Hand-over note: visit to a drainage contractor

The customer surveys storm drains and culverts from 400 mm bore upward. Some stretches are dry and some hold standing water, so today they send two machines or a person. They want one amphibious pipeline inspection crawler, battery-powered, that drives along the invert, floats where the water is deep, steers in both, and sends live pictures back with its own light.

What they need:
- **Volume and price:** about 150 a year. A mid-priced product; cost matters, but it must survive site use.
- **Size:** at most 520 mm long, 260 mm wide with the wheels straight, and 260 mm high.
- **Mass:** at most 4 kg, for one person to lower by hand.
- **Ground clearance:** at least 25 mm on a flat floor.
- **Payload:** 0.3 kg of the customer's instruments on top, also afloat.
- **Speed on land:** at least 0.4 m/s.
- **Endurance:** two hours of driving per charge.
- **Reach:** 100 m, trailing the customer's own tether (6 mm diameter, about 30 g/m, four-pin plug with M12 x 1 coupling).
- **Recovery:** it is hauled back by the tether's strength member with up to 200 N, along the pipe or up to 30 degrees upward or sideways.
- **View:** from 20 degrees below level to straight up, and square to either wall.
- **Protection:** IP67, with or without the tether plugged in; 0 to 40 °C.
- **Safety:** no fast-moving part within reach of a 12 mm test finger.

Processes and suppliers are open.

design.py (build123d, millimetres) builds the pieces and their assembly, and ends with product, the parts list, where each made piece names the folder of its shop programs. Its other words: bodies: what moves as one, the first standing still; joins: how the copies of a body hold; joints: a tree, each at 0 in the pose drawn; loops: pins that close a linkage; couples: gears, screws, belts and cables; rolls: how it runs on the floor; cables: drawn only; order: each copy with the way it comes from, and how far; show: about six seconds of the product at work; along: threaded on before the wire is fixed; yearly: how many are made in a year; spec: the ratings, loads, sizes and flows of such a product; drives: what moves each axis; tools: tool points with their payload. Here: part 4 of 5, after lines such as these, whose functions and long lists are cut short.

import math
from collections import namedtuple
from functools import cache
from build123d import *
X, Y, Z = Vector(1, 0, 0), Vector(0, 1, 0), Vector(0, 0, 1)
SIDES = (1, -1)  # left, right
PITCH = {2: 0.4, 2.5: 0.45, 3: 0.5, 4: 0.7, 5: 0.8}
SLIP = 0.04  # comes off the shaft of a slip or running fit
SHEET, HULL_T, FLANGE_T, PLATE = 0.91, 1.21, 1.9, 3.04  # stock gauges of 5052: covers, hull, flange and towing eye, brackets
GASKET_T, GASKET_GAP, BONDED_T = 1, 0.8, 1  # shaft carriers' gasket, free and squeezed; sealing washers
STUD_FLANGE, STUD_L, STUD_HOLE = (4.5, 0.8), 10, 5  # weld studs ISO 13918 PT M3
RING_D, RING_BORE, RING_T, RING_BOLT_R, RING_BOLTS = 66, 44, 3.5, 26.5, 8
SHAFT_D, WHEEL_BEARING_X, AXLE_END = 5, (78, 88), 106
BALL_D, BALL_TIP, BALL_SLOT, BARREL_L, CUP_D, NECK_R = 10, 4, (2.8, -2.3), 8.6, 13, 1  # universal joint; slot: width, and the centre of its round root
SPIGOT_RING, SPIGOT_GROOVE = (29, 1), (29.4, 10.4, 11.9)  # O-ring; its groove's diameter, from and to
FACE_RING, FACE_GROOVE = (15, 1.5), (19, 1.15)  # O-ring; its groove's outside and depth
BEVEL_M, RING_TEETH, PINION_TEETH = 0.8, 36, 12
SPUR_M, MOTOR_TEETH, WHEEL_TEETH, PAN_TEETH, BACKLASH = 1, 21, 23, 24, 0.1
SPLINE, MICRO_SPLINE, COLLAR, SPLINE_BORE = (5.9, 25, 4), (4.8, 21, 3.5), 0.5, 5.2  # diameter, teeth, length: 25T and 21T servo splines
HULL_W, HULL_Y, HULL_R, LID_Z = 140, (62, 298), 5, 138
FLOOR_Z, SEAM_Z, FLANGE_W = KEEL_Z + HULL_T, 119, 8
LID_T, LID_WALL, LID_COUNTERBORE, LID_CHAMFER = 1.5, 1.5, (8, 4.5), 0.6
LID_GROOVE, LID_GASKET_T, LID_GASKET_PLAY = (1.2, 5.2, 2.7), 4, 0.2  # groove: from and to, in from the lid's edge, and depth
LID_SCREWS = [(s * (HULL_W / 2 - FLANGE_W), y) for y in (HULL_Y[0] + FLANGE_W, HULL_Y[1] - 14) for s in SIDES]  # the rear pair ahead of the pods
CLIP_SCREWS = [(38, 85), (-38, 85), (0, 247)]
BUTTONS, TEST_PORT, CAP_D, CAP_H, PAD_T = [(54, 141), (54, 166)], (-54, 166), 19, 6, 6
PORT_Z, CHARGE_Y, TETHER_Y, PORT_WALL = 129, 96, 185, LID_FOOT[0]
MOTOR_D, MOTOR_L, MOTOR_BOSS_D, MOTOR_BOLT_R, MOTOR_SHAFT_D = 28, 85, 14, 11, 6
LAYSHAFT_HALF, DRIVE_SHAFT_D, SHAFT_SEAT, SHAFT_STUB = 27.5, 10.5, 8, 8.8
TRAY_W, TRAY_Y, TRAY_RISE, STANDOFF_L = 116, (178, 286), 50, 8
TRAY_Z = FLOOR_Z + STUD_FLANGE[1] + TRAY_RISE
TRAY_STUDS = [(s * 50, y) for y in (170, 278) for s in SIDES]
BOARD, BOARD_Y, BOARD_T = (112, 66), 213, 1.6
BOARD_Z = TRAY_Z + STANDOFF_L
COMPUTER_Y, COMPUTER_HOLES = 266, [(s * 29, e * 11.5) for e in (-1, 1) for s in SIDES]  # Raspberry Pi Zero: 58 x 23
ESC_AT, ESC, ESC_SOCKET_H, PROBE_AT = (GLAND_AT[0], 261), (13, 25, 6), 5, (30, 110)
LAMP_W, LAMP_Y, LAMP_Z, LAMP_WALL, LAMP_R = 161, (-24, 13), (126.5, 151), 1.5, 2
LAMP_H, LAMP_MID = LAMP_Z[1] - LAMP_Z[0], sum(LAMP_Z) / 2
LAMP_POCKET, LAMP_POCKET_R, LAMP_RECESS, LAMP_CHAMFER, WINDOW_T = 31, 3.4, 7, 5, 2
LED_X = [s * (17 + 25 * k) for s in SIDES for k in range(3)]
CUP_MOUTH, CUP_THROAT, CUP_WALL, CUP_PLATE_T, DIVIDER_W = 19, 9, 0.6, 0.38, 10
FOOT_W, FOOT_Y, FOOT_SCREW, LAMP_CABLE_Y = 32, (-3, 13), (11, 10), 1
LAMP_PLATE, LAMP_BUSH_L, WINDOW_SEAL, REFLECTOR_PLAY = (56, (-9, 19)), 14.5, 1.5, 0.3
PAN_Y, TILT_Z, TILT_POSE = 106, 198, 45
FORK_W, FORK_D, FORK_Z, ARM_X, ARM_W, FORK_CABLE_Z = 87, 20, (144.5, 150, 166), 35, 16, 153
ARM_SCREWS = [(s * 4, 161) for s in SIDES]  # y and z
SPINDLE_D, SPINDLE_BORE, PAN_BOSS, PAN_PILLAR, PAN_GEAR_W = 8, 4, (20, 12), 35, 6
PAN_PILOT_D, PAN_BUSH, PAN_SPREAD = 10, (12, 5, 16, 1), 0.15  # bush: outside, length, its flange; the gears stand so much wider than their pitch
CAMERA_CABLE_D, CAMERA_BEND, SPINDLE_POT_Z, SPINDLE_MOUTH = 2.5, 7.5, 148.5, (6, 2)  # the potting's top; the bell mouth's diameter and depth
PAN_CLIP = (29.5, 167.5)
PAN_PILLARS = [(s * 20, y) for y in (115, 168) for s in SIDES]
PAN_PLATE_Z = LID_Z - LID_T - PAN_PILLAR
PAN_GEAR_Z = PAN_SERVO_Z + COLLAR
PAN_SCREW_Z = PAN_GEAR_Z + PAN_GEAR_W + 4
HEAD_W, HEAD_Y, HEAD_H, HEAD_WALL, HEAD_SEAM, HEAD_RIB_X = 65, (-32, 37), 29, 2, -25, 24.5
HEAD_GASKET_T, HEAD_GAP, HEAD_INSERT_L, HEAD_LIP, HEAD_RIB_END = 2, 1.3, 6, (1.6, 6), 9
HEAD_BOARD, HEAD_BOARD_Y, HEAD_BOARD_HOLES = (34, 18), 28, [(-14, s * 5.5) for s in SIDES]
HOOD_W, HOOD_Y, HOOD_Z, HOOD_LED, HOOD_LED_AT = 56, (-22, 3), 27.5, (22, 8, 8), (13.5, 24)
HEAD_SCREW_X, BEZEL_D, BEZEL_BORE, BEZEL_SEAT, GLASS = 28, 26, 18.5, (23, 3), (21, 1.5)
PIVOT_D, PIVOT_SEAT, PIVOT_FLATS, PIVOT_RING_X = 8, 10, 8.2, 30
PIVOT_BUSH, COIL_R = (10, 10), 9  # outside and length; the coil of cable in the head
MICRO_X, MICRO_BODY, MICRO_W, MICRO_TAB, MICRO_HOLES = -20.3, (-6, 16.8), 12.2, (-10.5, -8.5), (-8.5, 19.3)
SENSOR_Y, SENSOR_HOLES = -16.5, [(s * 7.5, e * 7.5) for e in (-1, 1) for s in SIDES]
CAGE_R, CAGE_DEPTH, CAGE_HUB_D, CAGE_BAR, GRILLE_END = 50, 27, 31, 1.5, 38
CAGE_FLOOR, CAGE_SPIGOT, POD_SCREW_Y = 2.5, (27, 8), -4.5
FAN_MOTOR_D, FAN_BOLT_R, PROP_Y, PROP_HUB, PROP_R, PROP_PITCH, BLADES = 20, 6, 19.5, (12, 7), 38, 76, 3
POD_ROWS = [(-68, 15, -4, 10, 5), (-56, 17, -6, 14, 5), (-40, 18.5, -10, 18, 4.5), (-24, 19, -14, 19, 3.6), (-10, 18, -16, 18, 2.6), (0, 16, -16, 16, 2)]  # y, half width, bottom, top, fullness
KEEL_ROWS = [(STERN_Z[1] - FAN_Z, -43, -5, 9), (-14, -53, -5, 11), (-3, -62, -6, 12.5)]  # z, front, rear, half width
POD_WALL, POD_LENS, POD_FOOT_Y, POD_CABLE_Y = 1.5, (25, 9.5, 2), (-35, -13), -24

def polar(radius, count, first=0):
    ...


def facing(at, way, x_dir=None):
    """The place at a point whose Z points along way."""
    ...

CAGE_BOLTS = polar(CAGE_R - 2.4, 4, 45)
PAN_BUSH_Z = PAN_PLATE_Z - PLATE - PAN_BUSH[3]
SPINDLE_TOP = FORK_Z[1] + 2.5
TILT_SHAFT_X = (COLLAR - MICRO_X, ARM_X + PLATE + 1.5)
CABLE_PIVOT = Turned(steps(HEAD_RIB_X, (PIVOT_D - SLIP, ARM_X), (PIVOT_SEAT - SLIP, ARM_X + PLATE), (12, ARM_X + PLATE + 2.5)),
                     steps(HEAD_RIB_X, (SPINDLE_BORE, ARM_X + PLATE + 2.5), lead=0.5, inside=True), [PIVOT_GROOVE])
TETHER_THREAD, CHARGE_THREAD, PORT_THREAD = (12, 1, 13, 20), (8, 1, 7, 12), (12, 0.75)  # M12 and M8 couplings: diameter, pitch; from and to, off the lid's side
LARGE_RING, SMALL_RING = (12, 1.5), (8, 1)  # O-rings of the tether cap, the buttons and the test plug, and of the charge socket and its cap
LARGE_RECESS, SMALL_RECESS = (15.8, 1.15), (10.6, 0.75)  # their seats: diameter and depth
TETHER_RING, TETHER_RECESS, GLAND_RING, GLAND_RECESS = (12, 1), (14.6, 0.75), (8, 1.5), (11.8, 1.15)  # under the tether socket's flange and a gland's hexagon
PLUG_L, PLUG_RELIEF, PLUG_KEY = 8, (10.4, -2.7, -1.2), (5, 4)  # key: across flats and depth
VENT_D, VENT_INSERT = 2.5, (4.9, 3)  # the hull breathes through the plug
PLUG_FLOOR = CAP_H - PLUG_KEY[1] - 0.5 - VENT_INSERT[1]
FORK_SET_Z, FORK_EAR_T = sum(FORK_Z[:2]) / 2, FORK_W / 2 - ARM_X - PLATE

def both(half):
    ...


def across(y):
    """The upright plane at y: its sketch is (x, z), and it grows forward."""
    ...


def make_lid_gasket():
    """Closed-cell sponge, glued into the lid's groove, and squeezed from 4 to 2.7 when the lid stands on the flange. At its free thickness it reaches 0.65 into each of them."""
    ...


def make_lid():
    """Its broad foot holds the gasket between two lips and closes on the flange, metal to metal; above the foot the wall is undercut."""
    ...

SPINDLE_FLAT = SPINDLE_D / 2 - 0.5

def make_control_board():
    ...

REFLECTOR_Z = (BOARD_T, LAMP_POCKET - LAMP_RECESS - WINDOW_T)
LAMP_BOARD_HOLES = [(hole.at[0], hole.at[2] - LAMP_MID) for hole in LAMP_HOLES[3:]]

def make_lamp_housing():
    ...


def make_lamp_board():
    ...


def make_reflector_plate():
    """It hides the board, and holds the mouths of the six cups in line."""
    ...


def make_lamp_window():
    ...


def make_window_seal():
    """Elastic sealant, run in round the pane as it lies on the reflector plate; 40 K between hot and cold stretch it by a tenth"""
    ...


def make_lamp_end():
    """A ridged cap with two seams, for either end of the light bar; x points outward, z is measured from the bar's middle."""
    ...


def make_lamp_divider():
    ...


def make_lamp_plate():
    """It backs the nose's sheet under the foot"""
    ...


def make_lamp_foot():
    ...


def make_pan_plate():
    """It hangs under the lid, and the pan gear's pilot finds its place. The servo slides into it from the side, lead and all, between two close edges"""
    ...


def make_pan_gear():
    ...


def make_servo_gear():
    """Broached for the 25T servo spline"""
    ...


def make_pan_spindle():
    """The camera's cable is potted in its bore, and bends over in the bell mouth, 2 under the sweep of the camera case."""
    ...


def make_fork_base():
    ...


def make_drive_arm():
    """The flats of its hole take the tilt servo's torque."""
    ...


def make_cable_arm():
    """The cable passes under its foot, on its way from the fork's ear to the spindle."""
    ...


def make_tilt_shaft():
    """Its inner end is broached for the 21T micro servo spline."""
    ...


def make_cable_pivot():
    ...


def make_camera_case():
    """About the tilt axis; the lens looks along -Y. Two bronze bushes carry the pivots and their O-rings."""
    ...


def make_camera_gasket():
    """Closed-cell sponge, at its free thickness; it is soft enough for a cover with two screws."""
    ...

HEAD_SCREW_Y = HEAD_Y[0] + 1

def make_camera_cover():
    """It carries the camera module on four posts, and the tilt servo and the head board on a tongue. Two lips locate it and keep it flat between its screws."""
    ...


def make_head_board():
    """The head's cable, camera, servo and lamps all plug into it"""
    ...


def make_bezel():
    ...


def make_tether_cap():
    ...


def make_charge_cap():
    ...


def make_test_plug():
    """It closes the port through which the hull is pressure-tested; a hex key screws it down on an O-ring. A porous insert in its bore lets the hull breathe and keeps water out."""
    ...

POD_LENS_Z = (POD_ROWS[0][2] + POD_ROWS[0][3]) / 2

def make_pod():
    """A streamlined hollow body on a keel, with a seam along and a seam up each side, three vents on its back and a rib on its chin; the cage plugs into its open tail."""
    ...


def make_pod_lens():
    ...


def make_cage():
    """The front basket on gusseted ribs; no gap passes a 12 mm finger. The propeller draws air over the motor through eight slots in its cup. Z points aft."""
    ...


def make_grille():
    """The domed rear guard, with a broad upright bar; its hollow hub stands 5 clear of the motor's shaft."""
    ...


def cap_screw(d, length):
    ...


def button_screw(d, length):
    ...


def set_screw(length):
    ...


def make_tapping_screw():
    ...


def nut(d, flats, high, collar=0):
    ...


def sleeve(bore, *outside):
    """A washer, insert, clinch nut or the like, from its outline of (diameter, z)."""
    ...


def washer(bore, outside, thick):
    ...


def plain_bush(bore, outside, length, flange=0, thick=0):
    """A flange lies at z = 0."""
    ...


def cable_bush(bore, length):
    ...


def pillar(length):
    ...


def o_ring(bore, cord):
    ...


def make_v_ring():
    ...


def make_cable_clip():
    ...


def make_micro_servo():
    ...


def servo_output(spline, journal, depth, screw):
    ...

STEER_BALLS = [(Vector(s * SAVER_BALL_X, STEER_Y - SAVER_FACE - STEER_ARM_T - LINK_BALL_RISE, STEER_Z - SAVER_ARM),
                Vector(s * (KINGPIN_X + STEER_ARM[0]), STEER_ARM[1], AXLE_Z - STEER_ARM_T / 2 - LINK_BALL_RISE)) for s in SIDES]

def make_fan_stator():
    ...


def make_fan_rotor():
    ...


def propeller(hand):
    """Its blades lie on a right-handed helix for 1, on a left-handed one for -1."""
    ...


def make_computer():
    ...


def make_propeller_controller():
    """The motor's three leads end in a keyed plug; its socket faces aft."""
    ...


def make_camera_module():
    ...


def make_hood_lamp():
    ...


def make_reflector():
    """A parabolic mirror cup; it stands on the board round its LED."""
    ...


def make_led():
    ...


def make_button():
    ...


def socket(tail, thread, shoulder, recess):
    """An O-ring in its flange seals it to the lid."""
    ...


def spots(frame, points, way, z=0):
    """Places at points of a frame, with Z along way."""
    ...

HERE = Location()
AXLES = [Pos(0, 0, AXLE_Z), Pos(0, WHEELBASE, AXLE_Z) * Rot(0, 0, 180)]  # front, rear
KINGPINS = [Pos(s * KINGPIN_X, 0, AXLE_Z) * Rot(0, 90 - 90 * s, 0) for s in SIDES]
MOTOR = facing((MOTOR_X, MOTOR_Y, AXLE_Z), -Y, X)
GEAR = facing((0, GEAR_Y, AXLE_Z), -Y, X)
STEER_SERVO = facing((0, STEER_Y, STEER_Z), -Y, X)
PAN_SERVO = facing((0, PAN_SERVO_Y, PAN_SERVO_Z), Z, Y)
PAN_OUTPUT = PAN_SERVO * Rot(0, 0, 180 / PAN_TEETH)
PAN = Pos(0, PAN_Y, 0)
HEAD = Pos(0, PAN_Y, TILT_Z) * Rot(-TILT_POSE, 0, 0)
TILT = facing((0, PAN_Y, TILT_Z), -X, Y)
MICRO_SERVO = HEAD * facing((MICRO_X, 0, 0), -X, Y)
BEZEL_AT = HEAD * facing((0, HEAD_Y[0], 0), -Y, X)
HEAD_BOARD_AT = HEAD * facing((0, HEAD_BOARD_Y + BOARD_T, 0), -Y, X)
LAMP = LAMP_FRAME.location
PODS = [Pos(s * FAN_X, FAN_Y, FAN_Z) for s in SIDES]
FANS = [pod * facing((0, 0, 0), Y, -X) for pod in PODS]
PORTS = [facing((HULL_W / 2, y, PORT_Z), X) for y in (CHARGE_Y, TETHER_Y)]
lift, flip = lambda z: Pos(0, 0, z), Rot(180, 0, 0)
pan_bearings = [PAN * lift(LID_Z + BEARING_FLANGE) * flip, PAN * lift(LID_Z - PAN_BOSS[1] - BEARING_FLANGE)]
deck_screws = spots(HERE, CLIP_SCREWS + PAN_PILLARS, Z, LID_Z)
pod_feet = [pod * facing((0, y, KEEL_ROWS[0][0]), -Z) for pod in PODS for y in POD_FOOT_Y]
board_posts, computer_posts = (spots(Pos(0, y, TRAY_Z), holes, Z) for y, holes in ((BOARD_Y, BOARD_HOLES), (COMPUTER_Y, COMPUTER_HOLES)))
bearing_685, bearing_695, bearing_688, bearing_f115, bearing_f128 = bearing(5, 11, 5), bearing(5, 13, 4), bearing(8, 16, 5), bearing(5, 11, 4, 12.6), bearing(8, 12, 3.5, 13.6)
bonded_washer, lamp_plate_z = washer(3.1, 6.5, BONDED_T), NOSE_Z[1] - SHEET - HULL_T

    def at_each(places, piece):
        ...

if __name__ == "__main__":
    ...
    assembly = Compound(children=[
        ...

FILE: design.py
        *at_each(spots(HERE, TRAY_STUDS, Z, TRAY_Z + SHEET), button_screw(3, 6)),  # Tray screw
        *at_each(board_posts, washer(3, 4.2, STANDOFF_L)),  # Board standoff
        *at_each(computer_posts, washer(2.5, 4.2, STANDOFF_L)),  # Computer standoff
        Pos(0, BOARD_Y, BOARD_Z) * make_control_board(),  # Control board-1
        *at_each([at * lift(STANDOFF_L + BOARD_T) for at in board_posts], button_screw(3, 6)),  # Board screw
        Pos(0, COMPUTER_Y, BOARD_Z) * make_computer(),  # Computer-1
        *at_each([at * lift(STANDOFF_L + 1.4) for at in computer_posts], button_screw(2.5, 6)),  # Computer screw
        *at_each([Pos(s * ESC_AT[0], ESC_AT[1], TRAY_Z + SHEET) for s in SIDES], make_propeller_controller()),  # Propeller controller

        HERE * make_lamp_housing(),  # Lamp housing-1
        *at_each([Pos(s * LAMP_W / 2, 0, LAMP_MID) * Rot(0, 90 - 90 * s, 0) for s in SIDES], make_lamp_end()),  # Lamp end
        LAMP * make_lamp_board(),  # Lamp board-1
        *at_each(spots(LAMP, LAMP_BOARD_HOLES, Z, BOARD_T), cap_screw(2, 4)),  # Lamp board screw
        *at_each(spots(LAMP, [(x, 0) for x in LED_X], Z, BOARD_T), make_led()),  # LED
        *at_each(spots(LAMP, [(x, 0) for x in LED_X], Z, REFLECTOR_Z[0]), make_reflector()),  # Reflector
        LAMP * lift(REFLECTOR_Z[1] - CUP_PLATE_T) * make_reflector_plate(),  # Reflector plate-1
        LAMP * lift(REFLECTOR_Z[1]) * make_lamp_window(),  # Lamp window-1
        LAMP * lift(REFLECTOR_Z[1]) * make_window_seal(),  # Window seal-1
        LAMP * lift(REFLECTOR_Z[1] + WINDOW_T) * make_lamp_divider(),  # Lamp divider-1
        HERE * make_lamp_foot(),  # Lamp foot-1
        lift(lamp_plate_z) * make_lamp_plate(),  # Lamp plate-1
        *[facing((s * FOOT_SCREW[0], FOOT_SCREW[1], lamp_plate_z), -Z) * button_screw(3, 20) for s in SIDES],  # Lamp screw
        Pos(0, LAMP_CABLE_Y, lamp_plate_z) * cable_bush(3.4, LAMP_BUSH_L),  # Lamp bush-1

        lift(SEAM_Z + (LID_GROOVE[2] - LID_GASKET_T) / 2) * make_lid_gasket(),  # Lid gasket-1
        HERE * make_lid(),  # Lid-1
        *at_each(spots(HERE, LID_SCREWS, Z, LID_Z - LID_COUNTERBORE[1]), cap_screw(4, 20)),  # Lid screw
        *at_each([*(facing((*at, LID_Z - LID_T), -Z, -X) for at in CLIP_SCREWS), facing((*PAN_CLIP, PAN_PLATE_Z), Z, -Y)], make_cable_clip()),  # Cable clip
        *at_each(deck_screws, bonded_washer),  # Deck washer
        *at_each([at * lift(BONDED_T) for at in deck_screws], button_screw(3, 8)),  # Deck screw
        Pos(*BUTTONS[0], LID_Z) * make_button(),  # Power button-1
        Pos(*BUTTONS[1], LID_Z) * make_button(),  # Stop button-1
        *at_each(spots(HERE, BUTTONS, Z, LID_Z - LARGE_RECESS[1] / 2), o_ring(*LARGE_RING)),  # Button O-ring
        Pos(*TEST_PORT, LID_Z - LARGE_RECESS[1] / 2) * o_ring(*LARGE_RING),  # Plug O-ring-1
        Pos(*TEST_PORT, LID_Z) * make_test_plug(),  # Test plug-1
        Pos(*TEST_PORT, LID_Z + PLUG_FLOOR) * washer(0, *VENT_INSERT),  # Vent insert-1
        PORTS[0] * socket(8, CHARGE_THREAD, 12, SMALL_RECESS),  # Charge socket-1
        PORTS[0] * lift(SMALL_RECESS[1] / 2) * o_ring(*SMALL_RING),  # Charge flange O-ring-1
        PORTS[0] * lift(CHARGE_THREAD[2] + SMALL_RECESS[1] / 2) * o_ring(*SMALL_RING),  # Charge O-ring-1
        PORTS[0] * make_charge_cap(),  # Charge cap-1
        PORTS[1] * socket(12, TETHER_THREAD, 18, TETHER_RECESS),  # Tether socket-1
        PORTS[1] * lift(TETHER_RECESS[1] / 2) * o_ring(*TETHER_RING),  # Tether flange O-ring-1
        PORTS[1] * lift(TETHER_THREAD[2] + LARGE_RECESS[1] / 2) * o_ring(*LARGE_RING),  # Tether O-ring-1
        PORTS[1] * make_tether_cap(),  # Tether cap-1
        *at_each(spots(HERE, PAN_PILLARS, Z, PAN_PLATE_Z), pillar(PAN_PILLAR)),  # Pan pillar
        lift(PAN_PLATE_Z) * make_pan_plate(),  # Pan plate-1
        PAN * lift(PAN_BUSH_Z) * plain_bush(PAN_PILOT_D, *PAN_BUSH),  # Pan bush-1
        *at_each(spots(HERE, [*PAN_PILLARS, PAN_CLIP], -Z, PAN_PLATE_Z - PLATE), button_screw(3, 8)),  # Pan plate screw
        PAN_OUTPUT * lift(COLLAR) * make_servo_gear(),  # Servo gear-1
        PAN_OUTPUT * lift(COLLAR + PAN_GEAR_W) * washer(3.2, 9, 0.8),  # Servo gear washer-1
        PAN_OUTPUT * lift(COLLAR + PAN_GEAR_W + 0.8) * button_screw(3, 8),  # Servo gear screw-1
        *at_each(pan_bearings, bearing_f128[0]),  # Pan bearing outer
        *at_each(pan_bearings, bearing_f128[1]),  # Pan bearing inner
        PAN * lift(LID_Z - PAN_BOSS[1] / 2) * o_ring(7.6, 2.4),  # Pan O-ring-1
        PAN * make_pan_spindle(),  # Pan spindle-1
        PAN * make_v_ring(),  # V-ring-1
        PAN * lift(PAN_GEAR_Z) * washer(2.8, SPINDLE_BORE - SLIP, SPINDLE_POT_Z - PAN_GEAR_Z),  # Spindle sleeve-1
        PAN * lift(PAN_GEAR_Z) * make_pan_gear(),  # Pan gear-1
        *[PAN * facing((0, SPINDLE_FLAT + 5, z), Y) * set_screw(5) for z in (PAN_SCREW_Z, FORK_SET_Z)],  # Spindle screw
        PAN * make_fork_base(),  # Fork base-1
        facing((FORK_W / 2, PAN_Y, FORK_CABLE_Z), -X) * washer(2.8, SPINDLE_BORE - SLIP, FORK_EAR_T),  # Fork sleeve-1
        PAN * lift(FORK_Z[1]) * nut(8, 11, 2),  # Spindle nut-1
        facing((ARM_X, PAN_Y, 0), X, Y) * make_cable_arm(),  # Cable arm-1
        facing((-ARM_X, PAN_Y, 0), -X, -Y) * make_drive_arm(),  # Drive arm-1
        *[facing((s * FORK_W / 2, PAN_Y + y, z), s * X) * button_screw(3, 10) for s in SIDES for y, z in ARM_SCREWS],  # Arm screw
        TILT * make_tilt_shaft(),  # Tilt shaft-1
        TILT * lift(TILT_SHAFT_X[1]) * washer(2.6, 5.5, BONDED_T),  # Tilt washer-1
        TILT * lift(TILT_SHAFT_X[1] + BONDED_T) * button_screw(2.5, 20),  # Tilt screw-1
        TILT * flip * make_cable_pivot(),  # Cable pivot-1
        TILT * flip * lift(HEAD_RIB_X) * washer(2.8, SPINDLE_BORE - SLIP, CABLE_PIVOT.outside[-1][1] - HEAD_RIB_X),  # Pivot sleeve-1

        *at_each([TILT * lift(s * PIVOT_RING_X) for s in SIDES], o_ring(6, 1)),  # Pivot O-ring
        HEAD * make_camera_case(),  # Camera case-1
        *at_each([HEAD * facing((s * HEAD_RIB_X, 0, 0), s * X) for s in SIDES], plain_bush(PIVOT_D, *PIVOT_BUSH)),  # Pivot bush
        HEAD * across(HEAD_SEAM - HEAD_GAP + HEAD_GASKET_T).location * make_camera_gasket(),  # Camera gasket-1
        HEAD * make_camera_cover(),  # Camera cover-1
        *at_each(spots(HEAD, [(s * HEAD_SCREW_X, HEAD_SEAM - HEAD_GAP, 0) for s in SIDES], -Y), sleeve(3, (4, -HEAD_INSERT_L), (4, 0))),  # Camera insert
        *at_each(spots(HEAD, [(s * HEAD_SCREW_X, HEAD_SCREW_Y, 0) for s in SIDES], -Y), button_screw(3, 10)),  # Brass screw
        MICRO_SERVO * make_micro_servo(),  # Tilt servo-1
        TILT * lift(-MICRO_X) * servo_output(MICRO_SPLINE, 6, 8, 2.5),  # Tilt servo output-1
        HEAD * across(SENSOR_Y).location * make_camera_module(),  # Camera module-1
        HEAD_BOARD_AT * make_head_board(),  # Head board-1
        *at_each(spots(HEAD_BOARD_AT, HEAD_BOARD_HOLES, -Z), make_tapping_screw()),  # Head board screw
        *at_each(spots(HEAD, [(x, SENSOR_Y + 1.2, z) for x, z in SENSOR_HOLES], Y) + spots(MICRO_SERVO, [(x, 0) for x in MICRO_HOLES], -Z, MICRO_TAB[0]), make_tapping_screw()),  # Camera screw
        BEZEL_AT * lift(-BEZEL_SEAT[1]) * washer(0, *GLASS),  # Camera glass-1
        BEZEL_AT * make_bezel(),  # Bezel-1
        *at_each([HEAD * facing((s * HOOD_LED_AT[0], HOOD_Y[0] + HOOD_LED[2], HOOD_LED_AT[1]), -Y, X) for s in SIDES], make_hood_lamp()),  # Hood lamp

        *at_each(PODS, make_pod()),  # Pod
        *at_each([pod * facing((0, POD_ROWS[0][0] + POD_LENS[2], POD_LENS_Z), -Y, X) for pod in PODS], make_pod_lens()),  # Pod lens
        *at_each(pod_feet, sleeve(3, (4, -4), (4, 0))),  # Pod insert
        *at_each([at * lift(HULL_T) for at in pod_feet], button_screw(3, 6)),  # Pod screw
        *at_each([pod * Pos(0, POD_CABLE_Y, KEEL_ROWS[0][0] - HULL_T) for pod in PODS], cable_bush(3.8, 4)),  # Pod bush
        *at_each(FANS, make_cage()),  # Cage
        *at_each(FANS, make_grille()),  # Grille
        *at_each([pod * facing((s * CAGE_HUB_D / 2, POD_SCREW_Y, 0), s * X) for pod in PODS for s in SIDES], make_tapping_screw()),  # Cage screw
        *at_each([at for fan in FANS for at in spots(fan, CAGE_BOLTS, Z, CAGE_DEPTH + 2)], make_tapping_screw()),  # Grille screw
        *at_each([fan * lift(CAGE_FLOOR) for fan in FANS], make_fan_stator()),  # Fan stator
        *at_each([fan * lift(CAGE_FLOOR) for fan in FANS], make_fan_rotor()),  # Fan rotor
        *at_each([at for fan in FANS for at in spots(fan, polar(FAN_BOLT_R, 4, 45), -Z)], cap_screw(2, 5)),  # Fan motor screw
        FANS[0] * lift(PROP_Y) * Rot(0, 0, 45) * propeller(-1),  # Left propeller-1
        FANS[1] * lift(PROP_Y) * Rot(0, 0, 80) * propeller(1),  # Right propeller-1
        *at_each([fan * lift(PROP_Y + PROP_HUB[1]) for fan in FANS], nut(5, 8, 4.7, 1.5)),  # Propeller nut
    ])


# ---------------------------------------------------------------- the product
def made(name, material, finish, **more):
    return {name: {"folder": name.lower().replace(" ", "_").replace("-", "_"), "material": material, "finish": finish, **more}}


def bought(what, *names, **more):
    return {name: {"bought": what, **more} for name in names}


def thread(d, start, end, male=False, pitch=None):
    return {"male": male, "d": d, "pitch": pitch or PITCH[d], "from": list(start), "to": list(end)}


def axial(d, z0, z1, male=False, pitch=None, at=(0, 0)):
    return thread(d, (*at, z0), (*at, z1), male, pitch)


def copies(name, *numbers):
    """copies("Pin", 3) is Pin-3; copies("Pin", 1, 4) is Pin-1 to Pin-4."""
    return [f"{name}-{k}" for k in range(numbers[0], numbers[-1] + 1)]


def each(k, *names):
    return [f"{name}-{k}" for name in names]


def rings(name, k):
    return each(k, f"{name} outer", f"{name} inner")


def put(names, *moves, **more):
    """A step of the assembly; the moves lead from the piece's place outward."""
    step = {"put": [names] if isinstance(names, str) else names, **more}
    if len(moves) == 1:
        step.update({"from": list(moves[0].normalized()), "travel": moves[0].length})
    elif moves:
        step["path"] = [list(move) for move in moves]
    return step


def group(name, *parts):
    return {"group": name, "steps": list(parts)}


def hinge(name, on, moves, at, axis, **more):
    return {"name": name, "type": "hinge", "on": on, "moves": moves, "at": list(at), "axis": list(axis), **more}


def point(frame, *at):
    return (frame * Pos(*at)).position


def cable(d, *through, finish="black rubber"):
    """Points are (place, direction) on the hull, or (body, place, direction)."""
    return {"d": d, "finish": finish, "through": [[*(p[:-2] or ["hull"]), list(p[-2]), list(Vector(p[-1]).normalized())] for p in through]}


SHEET_AL, BAR_AL, STAINLESS, NYLON, ACETAL = "aluminium 5052-H32", "aluminium 6061-T6", "stainless steel 303", "PA12", "acetal (POM)"
PAINT, BLACK, ANODISED = "#2a2a2c paint", "#222224 plastic", "#1e1e20 anodised"
DARK_SCREW = {"finish": "blackened steel", "material": "stainless steel 304"}
GEAR_MOTOR = "planetary gear motor 28 mm with Hall encoder, 12 V 25 W, 27:1, 330 rpm at 0.42 N m"
A2 = {"finish": "stainless steel", "material": "stainless steel 304"}
PIECES = {name: piece for entry in [
    *(made(name, SHEET_AL, PAINT) for name in ("Chassis plate", "Hull side left", "Hull side right", "Bulkhead", "Hull flange", "Nose", "Float", "Stern deck", "Tail box", "Cable arm", "Drive arm")),
    *(made(name, SHEET_AL, "aluminium") for name in ("Motor plate", "Pan plate", "Tray", "Battery strap", "Reflector plate")),
    *(made(name, SHEET_AL, ANODISED) for name in ("Steering plate", "Towing eye", "Lamp plate")),
    made("Lid", BAR_AL, PAINT, threads=[axial(PORT_THREAD[0], LID_Z - LARGE_RECESS[1], LID_Z - PAD_T, False, PORT_THREAD[1], TEST_PORT)]),
    made("Lamp housing", BAR_AL, PAINT),
    *(made(name, BAR_AL, ANODISED) for name in ("Axle case", "Front axle tube", "Rear axle tube", "Torque tube", "Knuckle", "Wheel hex", "Saver hub", "Saver post", "Fork base", "Bezel", "Tether cap", "Charge cap")),
    *(made(name, BAR_AL, "aluminium") for name in ("Seal carrier", "Drive gear", "Pan gear")),
    *(made(name, STAINLESS, "stainless steel") for name in ("Front centre shaft", "Rear centre shaft", "Layshaft", "Tilt shaft")),
    *(made(name, "stainless steel 420", "stainless steel") for name in ("Front half-shaft", "Rear half-shaft", "Stub axle", "Joint barrel")),
    made("Cable pivot", STAINLESS, "blackened steel"),
    made("Motor gear", "brass C360", "brass"),
    made("Pan spindle", STAINLESS, "stainless steel", threads=[axial(8, FORK_Z[1] - 1, SPINDLE_TOP, True, 0.75)]),
    *(made(name, ACETAL, BLACK) for name in ("C-hub", "Lamp foot", "Servo gear")),
    made("Test plug", ACETAL, "#e4e0d2 plastic", threads=[axial(PORT_THREAD[0], PLUG_RELIEF[1], -PLUG_L, True, PORT_THREAD[1])]),
    *(made(name, NYLON, BLACK) for name in ("Skid", "Bead ring", "Saver arm", "Cage", "Grille", "Lamp divider", "Lamp end", "Shaft guard")),
    *(made(name, NYLON, "#1e1e20 paint") for name in ("Camera case", "Camera cover")),  # dipped in epoxy primer, which closes the pores, before painting
    made("Rim", "PA6", BLACK),
    made("Pod", NYLON, "#55555a paint"),
    *(made(name, "acrylic", "clear") for name in ("Lamp window", "Pod lens")),
    made("Carrier gasket", "silicone", "black rubber"),
    *(made(name, "foam", "#303030 plastic") for name in ("Nose foam", "Cheek foam", "Bow foam", "Float foam", "Tail foam", "Battery pad", "Lid gasket", "Camera gasket")),  # closed-cell polyethylene, the gaskets closed-cell EPDM
    made("Saver spring", "stainless steel 304", "stainless steel"),
    *(made(name, "FR4", "green plastic") for name in ("Control board", "Head board")),
    made("Lamp board", "FR4", "white plastic"),

    bought("aluminium weld stud ISO 13918 PT M3 x 10", "Stud", threads=[axial(3, STUD_FLANGE[1], STUD_L, True)], material=SHEET_AL, finish="aluminium"),
    bought("blind self-clinching nut M4", "Lid nut", threads=[axial(4, -1, 7)], grams=1.5, **A2),
    bought("aluminium blind weld nut M3", "Float nut", threads=[axial(3, -1, 6)], material=SHEET_AL, finish="aluminium"),
    bought("CLINCH M3", "Clinch nut", **A2),
    bought("STANDOFF M3x8", "Board standoff"),
    bought("STANDOFF M2.5x8", "Computer standoff"),
    *(bought(f"aluminium hex spacer M3 x {length}", name, threads=[axial(3, 0, 10), axial(3, length, length - 10)], material=BAR_AL, finish="aluminium") for name, length in (("Tray pillar", TRAY_RISE), ("Pan pillar", PAN_PILLAR))),
    bought("INSERT M3x4", "Pod insert"),
    bought("INSERT M3x6", "Camera insert"),
    bought("INSERT M2.5x4", "Saver insert"),
    bought("ISO7380 M3x6", "Float screw", "Cover screw", "Tail screw", "C-hub screw", "Servo screw", "Tray screw", "Board screw", "Pod screw", "Clip screw", **DARK_SCREW),
    bought("ISO7380 M3x8", "Motor screw", "Steering plate screw", "Eye screw", "Deck screw", "Pan plate screw", "Servo gear screw", **DARK_SCREW),
    bought("ISO7380 M3x10", "Arm screw", **DARK_SCREW),
    bought("ISO7380 M3x10", "Brass screw", finish="brass", material="brass C360"),
    bought("ISO7380 M3x20", "Lamp screw", **DARK_SCREW),
    bought("ISO7380 M2.5x6", "Computer screw", **A2),
    bought("ISO7380 M2.5x10", "Ball screw", **DARK_SCREW),
    bought("ISO7380 M2.5x20", "Tilt screw", **DARK_SCREW),
    *(bought(f"ISO4762 {size}", name, **DARK_SCREW) for name, size in (("Lid screw", "M4x20"), ("Tube screw", "M2.5x8"), ("Skid screw", "M2.5x14"), ("Front axle screw", "M3x50"),
                                                                       ("Rear axle screw", "M3x16"), ("Saver screw", "M3x35"), ("Lamp board screw", "M2x4"), ("Fan motor screw", "M2x5"))),
    bought("ISO4026 M3x5", "Gear screw", "Spindle screw", **A2),
    bought("ISO4026 M3x4", "Grease plug", "Case plug", "Shaft screw", **A2),
    bought("TAPPING 2.2x6.5", "Camera screw", "Head board screw", "Cage screw", "Grille screw", "Ring screw", **DARK_SCREW),
    bought("shoulder screw 4 x 4, M3", "Kingpin", threads=[axial(3, -4, -8.5, True)], **DARK_SCREW),
    bought("ISO10511 M3", "Stud nut", **A2),
    bought("ISO10511 M4", "Wheel nut", **DARK_SCREW),
    bought("ISO7040 M5", "Propeller nut", **DARK_SCREW),
    bought("ISO4035 M8x1", "Gland nut", material="PA6", finish=BLACK),
    bought("panel nut M8 x 0.75, 11 x 2", "Spindle nut", threads=[axial(8, 0, 2, False, 0.75)], **A2),
    bought("stainless spacer 2.7 x 4.5 x 6", "Skid sleeve", **A2),
    bought("DIN 9021 washer 3.2 x 9 x 0.8", "Servo gear washer", **A2),
    bought("DIN 7349 washer 3.2 x 9 x 1", "Eye washer", **A2),
    bought("ISO7089 M3", "Stud washer", **A2),
    bought("ISO7089 M4", "Wheel washer", **DARK_SCREW),
    bought("shim 5 x 7 x 0.3", "Shim", **A2),
    bought("bonded sealing washer M3, stainless and NBR", "Bonded washer", "Cover washer", "Deck washer", **DARK_SCREW),
    bought("bonded sealing washer M2.5, stainless and NBR", "Tilt washer", **DARK_SCREW),
    bought("DIN6799 4", "E-clip", **A2),
    *(bought(f"coiled spring pin ISO 8750, 2 x {length}", name, material="stainless steel 420", finish="stainless steel") for name, length in (("Pinion pin", 8), ("Hex pin", 10))),
    bought("hardened dowel pin ISO 8734, 2.5 x 13", "Joint pin", material="stainless steel 420", finish="stainless steel"),
    bought("adhesive-lined heat-shrink sleeve, 6 long, shrunk to 13", "Joint sleeve", material="HDPE", finish=BLACK),
    bought("BEARING 685", "Carrier bearing outer", "Carrier bearing inner", material="stainless steel 420"),
    bought("ball bearing S685-2RS, 5 x 11 x 5", "Rear bearing outer", "Rear bearing inner", material="stainless steel 420", finish="stainless steel"),
    bought("BEARING 695", "Pinion bearing outer", "Pinion bearing inner", material="stainless steel 420"),
    bought("BEARING 688", "Diff bearing outer", "Diff bearing inner", material="stainless steel 420"),
    bought("flanged ball bearing SMF115-2RS, 5 x 11 x 4", "Flanged bearing outer", "Flanged bearing inner", material="stainless steel 420", finish="stainless steel"),
    bought("flanged ball bearing SMF128-2RS, 8 x 12 x 3.5", "Pan bearing outer", "Pan bearing inner", material="stainless steel 420", finish="stainless steel"),
    bought("flanged plain bush 10 x 12 x 5", "Pan bush", material=ACETAL, finish="white plastic"),
    bought("bronze plain bush 8 x 10 x 10", "Pivot bush", material="phosphor bronze", finish="bronze"),
    *(bought(f"ORING {bore}x{cord}", *names, material="rubber NBR") for (bore, cord), *names in (
        (SPIGOT_RING, "Tube O-ring"), (FACE_RING, "Face O-ring"), (LARGE_RING, "Plug O-ring", "Button O-ring", "Tether O-ring"), (SMALL_RING, "Charge O-ring", "Charge flange O-ring"),
        (TETHER_RING, "Tether flange O-ring"), (GLAND_RING, "Gland O-ring"))),
    bought("ORING 7.6x2.4", "Pan O-ring", material="rubber NBR"),
    bought("ORING 6x1", "Pivot O-ring", material="rubber NBR"),
    bought("rotary shaft lip seal 5 x 10 x 4, NBR", "Lip seal", "Axle seal", material="rubber NBR", finish="black rubber"),
    bought("V-ring seal 11, FKM", "V-ring", material="rubber FKM", finish="#4f9c82 plastic"),
    bought("grease nipple M3", "Grease nipple", threads=[axial(3, 0, -4, True)], **A2),
    bought("cable gland M8 x 1 with O-ring seat, IP68, for 3 to 4 mm", "Gland", threads=[axial(8, 0, -8, True, 1)], material="PA6", finish=BLACK),
    *(bought(f"rubber cable bush 5 x {length}", name, material="rubber EPDM", finish="black rubber") for name, length in (("Lamp bush", LAMP_BUSH_L), ("Pod bush", 4))),
    bought("silicone sleeving 4 x 2.8", "Spindle sleeve", "Pivot sleeve", "Fork sleeve", material="silicone", finish="black rubber"),
    bought("press-in vent of porous PTFE, 4.9 x 3, IP67", "Vent insert", material="PTFE", finish="white plastic"),
    bought("screw-on cable clip M3", "Cable clip", threads=[axial(3, 0, 6)], material="PA6", finish=BLACK),
    bought("screw-on snap clip M3 for 6 mm cable", "Tether clip", threads=[axial(3, 0, 8)], material="PA6", finish=BLACK),
    bought("elastic polyurethane glazing sealant", "Window seal", material="rubber", finish="black rubber"),
    bought("mud tyre 105 x 40 with closed-cell foam insert", "Tyre", material="rubber NR", finish="black rubber", grams=62),
    bought("mud tyre 105 x 40 with closed-cell foam insert", "Tyre insert", material="foam", finish="grey plastic", grams=4),
    bought("spool with bevel ring gear, module 0.8, 36 teeth", "Spool", material="sintered stainless steel", finish="steel"),
    bought("bevel pinion, module 0.8, 12 teeth", "Bevel pinion", material="stainless steel 420", finish="steel", grams=3),
    bought("telescopic drive shaft with two universal joints, 5 mm bores, 65 to 83 long", "Drive shaft tube", "Drive shaft bar",
           threads=[thread(3, (0, DRIVE_SHAFT_D / 2, SHAFT_SEAT / 2), (0, SHAFT_D / 2, SHAFT_SEAT / 2))], finish="blackened steel", grams=10),
    bought(GEAR_MOTOR, "Gear motor", threads=[axial(3, 0, -6, at=at) for at in polar(MOTOR_BOLT_R, 4, 45)], finish="steel", grams=190),
    bought(GEAR_MOTOR, "Motor shaft", finish="steel", grams=7),
    *(part for name, rating, grams in (("Steering servo", "1.9 A, 2 N m", 60), ("Servo", "1.1 A, 0.9 N m", 52)) for what in [f"waterproof standard servo, metal gears, 180 degrees, 5 V {rating}"] for part in (
        bought(what, name, finish=BLACK, grams=grams), bought(what, f"{name} output", threads=[axial(3, COLLAR + SPLINE[2], COLLAR + SPLINE[2] - 8)], finish="brass", grams=4))),
    bought("micro servo, metal gears, 180 degrees, 5 V 0.7 A, 0.22 N m", "Tilt servo", finish=BLACK, grams=12),
    bought("micro servo, metal gears, 180 degrees, 5 V 0.7 A, 0.22 N m", "Tilt servo output", threads=[axial(2.5, COLLAR + MICRO_SPLINE[2], COLLAR + MICRO_SPLINE[2] - 8)], finish="brass", grams=1.5),
    bought("turnbuckle with 5.8 mm ball links", "Steering rod", material="PA6", finish=BLACK, grams=4),
    bought("turnbuckle with 5.8 mm ball links", "Link ball", grams=0.6, **A2),
    bought("brushless motor 1507, 2800 rpm/V, 12 V 75 W, coated windings", "Fan stator", threads=[axial(2, 0, 3.5, at=at) for at in polar(FAN_BOLT_R, 4, 45)], finish=ANODISED, grams=9),
    bought("brushless motor 1507, 2800 rpm/V, 12 V 75 W, coated windings", "Fan rotor", threads=[axial(5, PROP_Y - CAGE_FLOOR + 5, PROP_Y - CAGE_FLOOR + 14, True)], finish=ANODISED, grams=7),
    *(bought(f"three-blade propeller 3 x 3 inch, {hand} hand", f"{hand.title()} propeller", material="PC", finish=BLACK, grams=2.5) for hand in ("left", "right")),
    bought("reversing brushless controller 12 V 12 A", "Propeller controller", finish="red plastic", grams=8),
    bought("lithium-ion battery pack 3S2P, 11.1 V 5.2 Ah, 30 A, with balancing protection board and 10k thermistor", "Battery", finish="blue plastic", grams=295),
    bought("single-board computer 5 V 3 W with two-wire Ethernet modem", "Computer", finish="green plastic", grams=25),
    bought("water leak sensor 5 V", "Leak probe", finish="red plastic", grams=2),
    bought("USB camera module 19 x 19, M12 lens, 5 V 1 W", "Camera module", finish="#34343a plastic", grams=8),
    bought("potted LED module 5 V 0.5 W", "Hood lamp", finish="chrome", grams=2),
    bought("vacuum-metallised mirror reflector 20 x 20 for 3535 LEDs", "Reflector", material="PC", finish="chrome"),
    bought("power LED 3535, white, 3 V 700 mA", "LED", finish="#f4f0dc plastic", material="glass"),
    bought("glass disc 21 x 1.5", "Camera glass", material="glass", finish="clear", grams=1.3),
    bought("latching push button switch 12 mm, IP67, 24 V 1 A, with silicone cap", "Power button", "Stop button", threads=[axial(12, 0, -8, True, PORT_THREAD[1])], finish="#e4e0d2 plastic", grams=8),
    *(bought(what, name, threads=[axial(tail, 0, -PORT_WALL, True, 1), axial(d, z0, z1, True, pitch)], finish=ANODISED, grams=grams) for what, name, tail, (d, pitch, z0, z1), grams in (
        ("panel socket M8, 3 pins, IP68, 30 V 4 A", "Charge socket", 8, CHARGE_THREAD, 5), ("panel socket M12, 4 pins, IP68", "Tether socket", 12, TETHER_THREAD, 14))),
] for name, piece in entry.items()}


def wheel_copies(k):
    return each(k, "Wheel hex", "Hex pin", "Rim", "Tyre", "Tyre insert", "Bead ring", "Wheel washer", "Wheel nut") + copies("Ring screw", RING_BOLTS * (k - 1) + 1, RING_BOLTS * k)


HANDS, AXLE_NAMES = {1: "left", 2: "right"}, {1: "front", 2: "rear"}
BODIES = {
    "hull": [],
    "motor shaft": ["Motor shaft-1", "Motor gear-1", "Gear screw-2"],
    # The drive shafts' joints work at under a degree; here the whole line is one body
    "centre shaft": [*each(1, "Front centre shaft", "Rear centre shaft", "Layshaft", "Drive gear", "Gear screw"), *copies("Flanged bearing inner", 5, 6), *copies("Shaft screw", 1, 4),
                     *(name for k in AXLE_NAMES for name in each(k, "Drive shaft tube", "Drive shaft bar", "Bevel pinion", "Pinion pin", "Pinion bearing inner", "Carrier bearing inner"))],
    "front spool": ["Spool-1", *copies("Diff bearing inner", 1, 2), *copies("Front half-shaft", 1, 2)],
    "rear spool": ["Spool-2", *copies("Diff bearing inner", 3, 4), *copies("Rear bearing inner", 1, 4), *(name for k in HANDS for name in each(k, "Rear half-shaft", "E-clip", "Shim") + wheel_copies(k + 2))],
    **{f"{hand} barrel": [f"Joint barrel-{k}"] for k, hand in HANDS.items()},
    **{f"{hand} knuckle": [f"Knuckle-{k}", *each(2 * k, "Link ball", "Ball screw"), *(name for n in (2 * k - 1, 2 * k) for name in each(n, "Kingpin", "Flanged bearing outer"))] for k, hand in HANDS.items()},
    **{f"front {hand} wheel": [*each(k, "Stub axle", "Joint pin", "Joint sleeve"), *copies("Flanged bearing inner", 2 * k - 1, 2 * k), *wheel_copies(k)] for k, hand in HANDS.items()},
    # The saver's arm rides up its post only under a knock; here the two are one body
    "servo saver": [*each(1, "Steering servo output", "Saver hub", "Saver post", "Saver arm", "Saver spring", "Saver screw", "Link ball", "Ball screw"), *each(3, "Link ball", "Ball screw"), *copies("Saver insert", 1, 2)],
    **{f"{hand} rod": [f"Steering rod-{k}"] for k, hand in HANDS.items()},
    "pan pinion": each(1, "Servo output", "Servo gear", "Servo gear washer", "Servo gear screw"),
    "fork": [*each(1, "Pan spindle", "V-ring", "Pan gear", "Fork base", "Spindle nut", "Cable arm", "Drive arm", "Tilt shaft", "Tilt washer", "Tilt screw", "Cable pivot", "Tilt servo output", "Spindle sleeve", "Pivot sleeve", "Fork sleeve"),
             *copies("Pan bearing inner", 1, 2), *copies("Spindle screw", 1, 2), *copies("Arm screw", 1, 4), *copies("Pivot O-ring", 1, 2)],
    "camera": [*each(1, "Camera case", "Camera gasket", "Camera cover", "Tilt servo", "Camera module", "Head board", "Camera glass", "Bezel"), *copies("Camera screw", 1, 6),
               *(name for k in HANDS for name in each(k, "Camera insert", "Brass screw", "Hood lamp", "Pivot bush", "Head board screw"))],
    **{f"{hand} propeller": [f"{hand.title()} propeller-1", *each(k, "Fan rotor", "Propeller nut")] for k, hand in HANDS.items()},
}

HULL_WALLS = ["Hull side left-1", "Hull side right-1", "Bulkhead-1", "Bulkhead-2"]
BEARING_SEATS = {  # housing and shaft of each bearing; a shaft that slides through a mounted bearing isn't listed
    "Pinion bearing": [("Axle case-1", "Front centre shaft-1"), ("Axle case-2", "Rear centre shaft-1")],
    "Carrier bearing": [("Seal carrier-1",), ("Seal carrier-2",)],
    "Diff bearing": [(f"{axle.title()} axle tube-{k}", f"Spool-{n}") for n, axle in AXLE_NAMES.items() for k in HANDS],
    "Rear bearing": [(f"Rear axle tube-{k}", f"Rear half-shaft-{k}") for k in (1, 1, 2, 2)],
    "Flanged bearing": [*((f"Knuckle-{k}", f"Stub axle-{k}") for k in (1, 1, 2, 2)), ("Motor plate-1",), ("Motor plate-1",)],
    "Pan bearing": [("Lid-1", "Pan spindle-1")] * 2,
}
JOINS = [
    *([wall, plate, "weld"] for wall in HULL_WALLS for plate in ("Chassis plate-1", "Hull flange-1")),  # TIG, all round, on a mandrel through both pilot holes
    *([side, wall, "weld"] for side in HULL_WALLS[:2] for wall in HULL_WALLS[2:]),
    *([name, "Chassis plate-1", "weld"] for name in copies("Stud", 1, 10)),  # by capacitor discharge, which leaves the floor whole
    *([f"Float nut-{k + 1}", HULL_WALLS[k // 3], "weld"] for k in range(6)),
    *([name, "Hull flange-1", "press"] for name in copies("Lid nut", 1, 4)),
    *([f"Clinch nut-{k + 1}", sheet, "press"] for k, sheet in enumerate(["Nose-1"] * 4 + ["Stern deck-1"] * 4 + ["Tail box-1"] * 4)),
    *([name, "Tray-1", "press"] for name in copies("Board standoff", 1, 4) + copies("Computer standoff", 1, 4)),
    *([name, "Skid-1", "glue"] for name in copies("Skid sleeve", 1, 4)),
    *([f"Lip seal-{k + 1}", f"Seal carrier-{k // 2 + 1}", "press"] for k in range(4)),
    *([f"Axle seal-{k}", tube, "press"] for k, tube in enumerate(copies("Front axle tube", 1, 2) + copies("Rear axle tube", 1, 2), 1)),
    # Inner rings are a push fit on their shafts
    *([ring_name, seat, "glue" if "Rear bearing outer" in ring_name else "press"] for name, seats in BEARING_SEATS.items() for k, pair in enumerate(seats, 1) for ring_name, seat in zip(rings(name, k), pair)),
    *([f"Pinion pin-{k}", f"{axle.title()} centre shaft-1", "press"] for k, axle in AXLE_NAMES.items()),
    *([f"Hex pin-{k + 1}", shaft, "press"] for k, shaft in enumerate(copies("Stub axle", 1, 2) + copies("Rear half-shaft", 1, 2))),
    *([*each(k, *pair), how] for k in HANDS for *pair, how in (("Joint sleeve", "Stub axle", "press"), ("Float foam", "Float", "glue"), ("Pod lens", "Pod", "glue"), ("Pod bush", "Pod", "press"))),
    *([*each(k, "Tyre", "Rim"), "glue"] for k in range(1, 5)),
    *([f"Pod insert-{k + 1}", f"Pod-{k // 2 + 1}", "press"] for k in range(4)),
    *([f"{name}-{k}", base, how] for k in HANDS for name, base, how in (("Camera insert", "Camera case-1", "press"), ("Saver insert", "Saver arm-1", "press"), ("Hood lamp", "Camera case-1", "glue"), ("Propeller controller", "Tray-1", "glue"),
                                                                      ("Pivot bush", "Camera case-1", "glue"), ("Lamp end", "Lamp housing-1", "glue"), ("Cheek foam", "Nose-1", "glue"), ("Tail foam", "Tail box-1", "glue"))),
    *([name, "Nose-1", "glue"] for name in ("Nose foam-1", "Nose foam-3")), *([f"Nose foam-{2 * k}", f"Nose foam-{2 * k - 1}", "glue"] for k in HANDS), ["Bow foam-2", "Bow foam-1", "glue"],
    *([name, "Lamp board-1", "solder"] for name in copies("LED", 1, 6)),
    *([name, base, "glue"] for name in copies("Reflector", 1, 6) for base in ("Lamp board-1", "Reflector plate-1")),
    *([*each(1, *pair), how] for *pair, how in (("Bow foam", "Bulkhead", "glue"), ("Leak probe", "Chassis plate", "glue"), ("Battery pad", "Chassis plate", "glue"), ("Lid gasket", "Lid", "glue"),
                                                ("Vent insert", "Test plug", "press"), ("Window seal", "Lamp housing", "glue"), ("Lamp window", "Window seal", "glue"), ("Camera gasket", "Camera cover", "glue"), ("Pan bush", "Pan plate", "press"),
                                                ("Lamp divider", "Lamp window", "glue"), ("Bezel", "Camera cover", "glue"), ("Camera glass", "Bezel", "glue"), ("Cable pivot", "Cable arm", "glue"), ("Tilt shaft", "Drive arm", "glue"),
                                                ("V-ring", "Pan spindle", "press"), ("Pan O-ring", "Lid", "press"), ("Spindle sleeve", "Pan spindle", "glue"), ("Pivot sleeve", "Cable pivot", "glue"),
                                                ("Fork sleeve", "Fork base", "glue"), ("Lamp bush", "Lamp foot", "press"))),
]

STEER_RANGE, PAN_RANGE, TILT_RANGE = 18.5, 90, (-30, 90)  # the saver's swing gives 30 degrees at the wheels
KINGPIN_AT = {k: at.position for k, at in enumerate(KINGPINS, 1)}
AXLE_AT = {k: at.position for k, at in enumerate(AXLES, 1)}
JOINTS = [
    hinge("motor", "hull", "motor shaft", MOTOR.position, Y),
    hinge("centre shaft", "hull", "centre shaft", GEAR.position, Y),
    *(hinge(f"{axle} axle", "hull", f"{axle} spool", AXLE_AT[k], X) for k, axle in AXLE_NAMES.items()),
    *(hinge(f"{hand} barrel", "front spool", f"{hand} barrel", KINGPIN_AT[k], Z) for k, hand in HANDS.items()),
    *(hinge(f"{hand} kingpin", "hull", f"{hand} knuckle", KINGPIN_AT[k], Z) for k, hand in HANDS.items()),
    *(hinge(f"front {hand} wheel", f"{hand} knuckle", f"front {hand} wheel", KINGPIN_AT[k], X) for k, hand in HANDS.items()),
    hinge("steering", "hull", "servo saver", STEER_SERVO.position, Y, range=both(STEER_RANGE)),
    *({**hinge(f"{hand} rod", "servo saver", f"{hand} rod", STEER_BALLS[k - 1][0], X), "type": "ball"} for k, hand in HANDS.items()),
    hinge("pan", "hull", "fork", (0, PAN_Y, LID_Z), Z, range=both(PAN_RANGE)),
    hinge("pan pinion", "hull", "pan pinion", PAN_SERVO.position, Z),
    hinge("tilt", "fork", "camera", HEAD.position, -X, range=[angle - TILT_POSE for angle in TILT_RANGE]),
    *(hinge(f"{hand} propeller", "hull", f"{hand} propeller", FANS[k - 1].position, Y) for k, hand in HANDS.items()),
]
LOOPS = [*({"between": [f"{hand} rod", f"{hand} knuckle"], "type": "ball", "at": list(STEER_BALLS[k - 1][1]), "axis": list(Z)} for k, hand in HANDS.items()),
         *({"between": [f"{hand} barrel", f"front {hand} wheel"], "at": list(KINGPIN_AT[k] + Y * BARREL_L / 3), "axis": list(Y)} for k, hand in HANDS.items())]
BEVEL_RATIO, SPUR_RATIO = RING_TEETH / PINION_TEETH, WHEEL_TEETH / MOTOR_TEETH
COUPLES = [
    {"follows": "centre shaft", "drive": "rear axle", "ratio": -BEVEL_RATIO, "between": ["Bevel pinion-2", "Spool-2"]},
    {"follows": "front axle", "drive": "centre shaft", "ratio": -1 / BEVEL_RATIO, "between": ["Spool-1", "Bevel pinion-1"]},
    {"follows": "motor", "drive": "centre shaft", "ratio": -SPUR_RATIO, "between": ["Motor gear-1", "Drive gear-1"]},
    {"follows": "pan pinion", "drive": "pan", "ratio": -1, "between": ["Servo gear-1", "Pan gear-1"]},
]
DRIVES = [
    {"joint": "rear axle", "by": ["Gear motor-1", "Motor shaft-1"], "rated": 1.2, "peak": 3, "speed": 540},  # 0.42 N m x 23/21 x 3 x 0.87, for all four wheels; the peak at the 5 A limit; 90 rpm is 0.49 m/s
    {"joint": "steering", "by": ["Steering servo-1", "Steering servo output-1"], "rated": 0.8, "peak": 1.1, "speed": 300},  # the saver lets go just above the peak
    {"joint": "pan", "by": ["Servo-1", "Servo output-1"], "rated": 0.4, "peak": 0.8, "speed": 120},
    {"joint": "tilt", "by": ["Tilt servo-1", "Tilt servo output-1"], "rated": 0.11, "peak": 0.22, "speed": 60},
    *({"joint": f"{hand} propeller", "by": each(k, "Fan stator", "Fan rotor"), "rated": 0.016, "peak": 0.02, "speed": 150000} for k, hand in HANDS.items()),  # 1.4 N of thrust each at 25,000 rpm
]

OUT = {1: X, 2: -X}  # outward on the left and on the right
INTO = {1: Y, 2: -Y}  # into the hull from the front and from the rear
UP = Z * 130
LOOK = Y.rotate(Axis.X, 180 - TILT_POSE)


def axle_steps(k):
    """Spool, tubes and pinion go into an axle case."""
    axle, ring_side = AXLE_NAMES[k].title(), OUT[k]
    return [
        group(f"pinion {k}", put(f"{axle} centre shaft-1"), put(rings("Pinion bearing", k), -INTO[k] * 15), put(f"Bevel pinion-{k}", -INTO[k] * 15), put(f"Pinion pin-{k}", Z * 15)),
        group(f"spool {k}", put(f"Spool-{k}"), *(put(rings("Diff bearing", 2 * k - 2 + n), OUT[n] * 15) for n in HANDS)),
        *(group(f"{axle} tube {n}", put(f"{axle} axle tube-{n}"), put(each(2 * k - 2 + n, "Axle seal", "Tube O-ring"), -OUT[n] * 15)) for n in HANDS),
        put(f"Axle case-{k}"), put(f"Case plug-{k}", -Z * 10), put(f"Face O-ring-{k}", INTO[k] * 5), put(f"@spool {k}", ring_side * 40),
        *(put(f"@{axle} tube {n}", OUT[n] * 20) for n in HANDS),
        *(put(copies("Tube screw", *{1: ((1, 2), (3, 4)), 2: ((5, 8), (9, 12))}[k][n - 1]), OUT[n] * 15) for n in HANDS),
        put(f"@pinion {k}", INTO[k] * 30)]


def knuckle_steps(k):
    """The stub axle is pressed into the inboard bearing while a tube, through the empty half of the bore, backs the inner ring.
    A flat sleeve then presses the outboard bearing on by both rings, with knuckle and cup on a stepped anvil. The joint is pinned last."""
    return [
        group(f"half-shaft {k}", put(f"Front half-shaft-{k}"), put(f"Joint barrel-{k}", Z * 15)),
        group(f"knuckle {k}", put(f"Knuckle-{k}"), put(rings("Flanged bearing", 2 * k - 1), -OUT[k] * 30), put(f"Stub axle-{k}", -OUT[k] * 55), put(rings("Flanged bearing", 2 * k), OUT[k] * 30),
              put(f"Wheel hex-{k}", OUT[k] * 25), put(f"Hex pin-{k}", Z * 20), put(f"@half-shaft {k}", -OUT[k] * 15), put(f"Joint pin-{k}", Y * 20), put(f"Joint sleeve-{k}", -OUT[k] * 80)),
        put(f"C-hub-{k}", OUT[k] * 25), *(put(f"C-hub screw-{2 * k - 1 + n}", s * OUT[k].X * Z * 20) for n, s in enumerate(SIDES)),
        put(f"@knuckle {k}", OUT[k] * 80), *(put(f"Kingpin-{2 * k - 1 + n}", s * OUT[k].X * Z * 15) for n, s in enumerate(SIDES))]


def rear_shaft_steps(k):
    return [
        group(f"rear shaft {k}", put(f"Rear half-shaft-{k}"), put(f"E-clip-{k}", -OUT[k].X * Y * 12), put(f"Shim-{k}", OUT[k] * 35), *(put(rings("Rear bearing", n), OUT[k] * 35) for n in (2 * k - 1, 2 * k)),
              put(f"Wheel hex-{k + 2}", OUT[k] * 25), put(f"Hex pin-{k + 2}", Z * 20)),
        put(f"@rear shaft {k}", OUT[k] * 95)]


def carrier_steps(k):
    return [
        group(f"carrier {k}", put(f"Seal carrier-{k}"), put(f"Lip seal-{2 * k - 1}", INTO[k] * 15), put(f"Lip seal-{2 * k}", -INTO[k] * 10),
              put(rings("Carrier bearing", k), INTO[k] * 10), put(f"Grease nipple-{k}", Z * 20), put(f"Grease plug-{k}", -Z * 20), put(f"Carrier gasket-{k}", -INTO[k] * 12)),
        put(f"@carrier {k}", INTO[k] * 13, UP)]


def axle_screw_steps(k):
    """The screws go in from inside the hull while it is empty, so the driver has its whole length."""
    return [put(copies("Bonded washer", 4 * k - 3, 4 * k), INTO[k] * 17, UP), put(copies(f"{AXLE_NAMES[k].title()} axle screw", 1, 4), INTO[k] * (68 if k == 1 else 32), UP)]


def cover_screw_steps(k):
    return [put(copies(name, 4 * k - 3, 4 * k), INTO[k] * 17, UP) for name in ("Cover washer", "Cover screw")]


def fan_steps(k):
    return [
        group(f"fan {k}", put(f"Cage-{k}"), put(each(k, "Fan stator", "Fan rotor"), Y * 35), put(copies("Fan motor screw", 4 * k - 3, 4 * k), -Y * 20), put(f"{HANDS[k].title()} propeller-1", Y * 25),
              put(f"Propeller nut-{k}", Y * 15), put(f"Grille-{k}", Y * 20), put(copies("Grille screw", 4 * k - 3, 4 * k), Y * 20)),
        group(f"pod {k}", put(f"Pod-{k}"), put(copies("Pod insert", 2 * k - 1, 2 * k), -Z * 10), put(f"Pod lens-{k}", -Y * 10), put(f"@fan {k}", Y * 20),
              *(put(f"Cage screw-{2 * k - 2 + n}", OUT[n] * 15) for n in HANDS)),
        put(f"@pod {k}", Z * 50), put([*copies("Pod screw", 2 * k - 1, 2 * k), f"Pod bush-{k}"], -Z * 15)]


def wheel_steps(k):
    out = OUT[2 - k % 2]
    return [group(f"wheel {k}", put(f"Rim-{k}"), put(each(k, "Tyre", "Tyre insert"), out * 40), put(f"Bead ring-{k}", out * 15), put(copies("Ring screw", RING_BOLTS * (k - 1) + 1, RING_BOLTS * k), out * 15)),
            put(f"@wheel {k}", out * 45), put(f"Wheel washer-{k}", out * 25), put(f"Wheel nut-{k}", out * 25)]


# The flange is faced after welding. The lid's blind nuts are clinched before welding; they stand above the waterline, and the hull's coat closes their seats.
# Screws and set screws in metal, kingpins and the spindle nut take thread locker; grease and drain plugs take thread sealant.
ORDER = [
    group("floor", put("Chassis plate-1"), put(copies("Stud", 1, 10), Z * 15)),
    *(group(f"{hand} side", put(f"Hull side {hand}-1"), put(copies("Float nut", 3 * k - 2, 3 * k), -OUT[k] * 20)) for k, hand in HANDS.items()),
    group("flange", put("Hull flange-1"), put(copies("Lid nut", 1, 4), -Z * 10)),
    put("@floor"), put(copies("Bulkhead", 1, 2), Z * 20), put("@left side", X * 30), put("@right side", -X * 30), put("@flange", Z * 20),
    *(step for k in AXLE_NAMES for step in (*(put(copies(name, 2 * k - 1, 2 * k), -INTO[k] * 15) for name in ("Gland O-ring", "Gland")), put(copies("Gland nut", 2 * k - 1, 2 * k), INTO[k] * 8, UP))),
    *(put(name, -Y * 30) for name in copies("Bow foam", 1, 2)),
    *carrier_steps(1), *carrier_steps(2),
    group("front axle", *axle_steps(1), *knuckle_steps(1), *knuckle_steps(2),
          put("Steering plate-1", Z * 20), put(copies("Steering plate screw", 1, 2), Z * 40), put(each(1, "Steering servo", "Steering servo output"), -Y * 40), put(copies("Servo screw", 1, 4), -Y * 25),
          group("saver arm", put("Saver arm-1"), put(copies("Saver insert", 1, 2), -Y * 10)), *(put(name, -Y * 45) for name in ("Saver hub-1", "@saver arm", *each(1, "Saver spring", "Saver post", "Saver screw"))),
          *(step for k in HANDS for step in (put([f"Steering rod-{k}", *copies("Link ball", 2 * k - 1, 2 * k)], -Y * 30), put(f"Ball screw-{2 * k - 1}", -Y * 20), put(f"Ball screw-{2 * k}", -Z * 20))),
          group("skid", put("Skid-1"), *(put(copies("Skid sleeve", 2 * k - 1, 2 * k), OUT[k] * 10) for k in HANDS)), put("@skid", -Z * 30), *(put(copies("Skid screw", 2 * k - 1, 2 * k), OUT[k] * 18) for k in HANDS),
          group("torque tube", put("Torque tube-1"), put("Face O-ring-3", Y * 5)), put("@torque tube", Y * 75)),
    put("@front axle", -Y * 60), *axle_screw_steps(1),
    group("rear axle", *axle_steps(2), *rear_shaft_steps(1), *rear_shaft_steps(2), put("Towing eye-1", Z * 10), *(put(copies(name, 1, 2), Z * 15) for name in ("Eye washer", "Eye screw"))),
    put("@rear axle", Y * 40), *axle_screw_steps(2),
    group("light bar", put("Lamp housing-1"), *(put(f"Lamp end-{k}", OUT[k] * 10) for k in HANDS), group("lamp board", put("Lamp board-1"), put(copies("LED", 1, 6), -Y * 10)),
          *(put(name, -Y * 35) for name in ("@lamp board", copies("Lamp board screw", 1, 2), copies("Reflector", 1, 6), "Reflector plate-1", "Lamp window-1")), put("Window seal-1", in_place="poured"), put("Lamp divider-1", -Y * 35)),

    group("nose", put("Nose-1"), put(copies("Clinch nut", 1, 4), -Y * 25, -Z * 60), put("Lamp foot-1", Z * 10), put("@light bar", Z * 10), put("Lamp plate-1", -Z * 70),
          put([*copies("Lamp screw", 1, 2), "Lamp bush-1"], -Z * 70), *(put(name, -OUT[k] * 25 - Z * 60) for k in HANDS for name in (*copies("Nose foam", 2 * k - 1, 2 * k), f"Cheek foam-{k}"))),
    put("@nose", -Y * 18, Z * 70), *cover_screw_steps(1),
    group("tail", put("Tail box-1"), put(copies("Clinch nut", 9, 10), -X * 10), put(copies("Clinch nut", 11, 12), X * 10), put("Tether clip-2", Z * 10), put(["Clip screw-2", *copies("Tail foam", 1, 2)], -Z * 25)),
    group("stern", put("Stern deck-1"), put(copies("Clinch nut", 5, 8), Y * 10), put("Tether clip-1", Z * 10), put("Clip screw-1", -Z * 70), *fan_steps(1), *fan_steps(2),
          put("@tail", -Z * 35), *(put(copies("Tail screw", 2 * k - 1, 2 * k), OUT[k] * 15) for k in HANDS)),
    put("@stern", Y * 60, Z * 20), *cover_screw_steps(2),
    *(step for k in HANDS for step in (group(f"float {k}", put(f"Float-{k}"), put(f"Float foam-{k}", -OUT[k] * 35)), put(f"@float {k}", OUT[k] * 20), put(copies("Float screw", 3 * k - 2, 3 * k), OUT[k] * 40))),
    put(each(1, "Leak probe", "Battery pad"), UP), put("Battery-1", UP), put("Battery strap-1", UP), *(put(copies(name, 3, 4), UP) for name in ("Stud washer", "Stud nut")),
    *(put(each(k, "Drive shaft tube", "Drive shaft bar"), INTO[k] * 9, UP) for k in AXLE_NAMES),
    group("motor unit", put("Motor plate-1"), put(rings("Flanged bearing", 5), -Y * 6, Z * 25), put(rings("Flanged bearing", 6), Y * 6, Z * 25), put("Drive gear-1", Z * 30), put("Layshaft-1", Y * 60),
          put(["Gear motor-1", "Motor shaft-1"], Y * 30), put(copies("Motor screw", 1, 4), -Y * 45), put("Motor gear-1", -Y * 40), put(copies("Gear screw", 1, 2), Z * 20)),
    put("@motor unit", UP, aside={f"Drive shaft bar-{k}": list(-INTO[k] * 8.8) for k in AXLE_NAMES}),
    *(put(name, UP) for name in (copies("Stud washer", 1, 2), copies("Stud nut", 1, 2), copies("Shaft screw", 1, 4), "Shaft guard-1", copies("Stud washer", 5, 6), copies("Stud nut", 5, 6))),
    put(copies("Tray pillar", 1, 4), UP),
    group("tray", put("Tray-1"), put(copies("Board standoff", 1, 4) + copies("Computer standoff", 1, 4), -Z * 12), put(copies("Propeller controller", 1, 2), Z * 15)),
    put("@tray", Z * 12, -Y * 14, UP), *(put(name, UP) for name in (copies("Tray screw", 1, 4), "Control board-1", copies("Board screw", 1, 4), "Computer-1", copies("Computer screw", 1, 4))),
    group("camera front", put("Camera cover-1"), put("Camera glass-1", LOOK * 10), put("Bezel-1", LOOK * 10), put("Camera gasket-1", -LOOK * 60), put("Camera module-1", -LOOK * 60), put(copies("Camera screw", 1, 4), -LOOK * 50),
          put(each(1, "Tilt servo", "Tilt servo output"), X * 55), put(copies("Camera screw", 5, 6), X * 45), put("Head board-1", -LOOK * 10), put(copies("Head board screw", 1, 2), -LOOK * 15)),
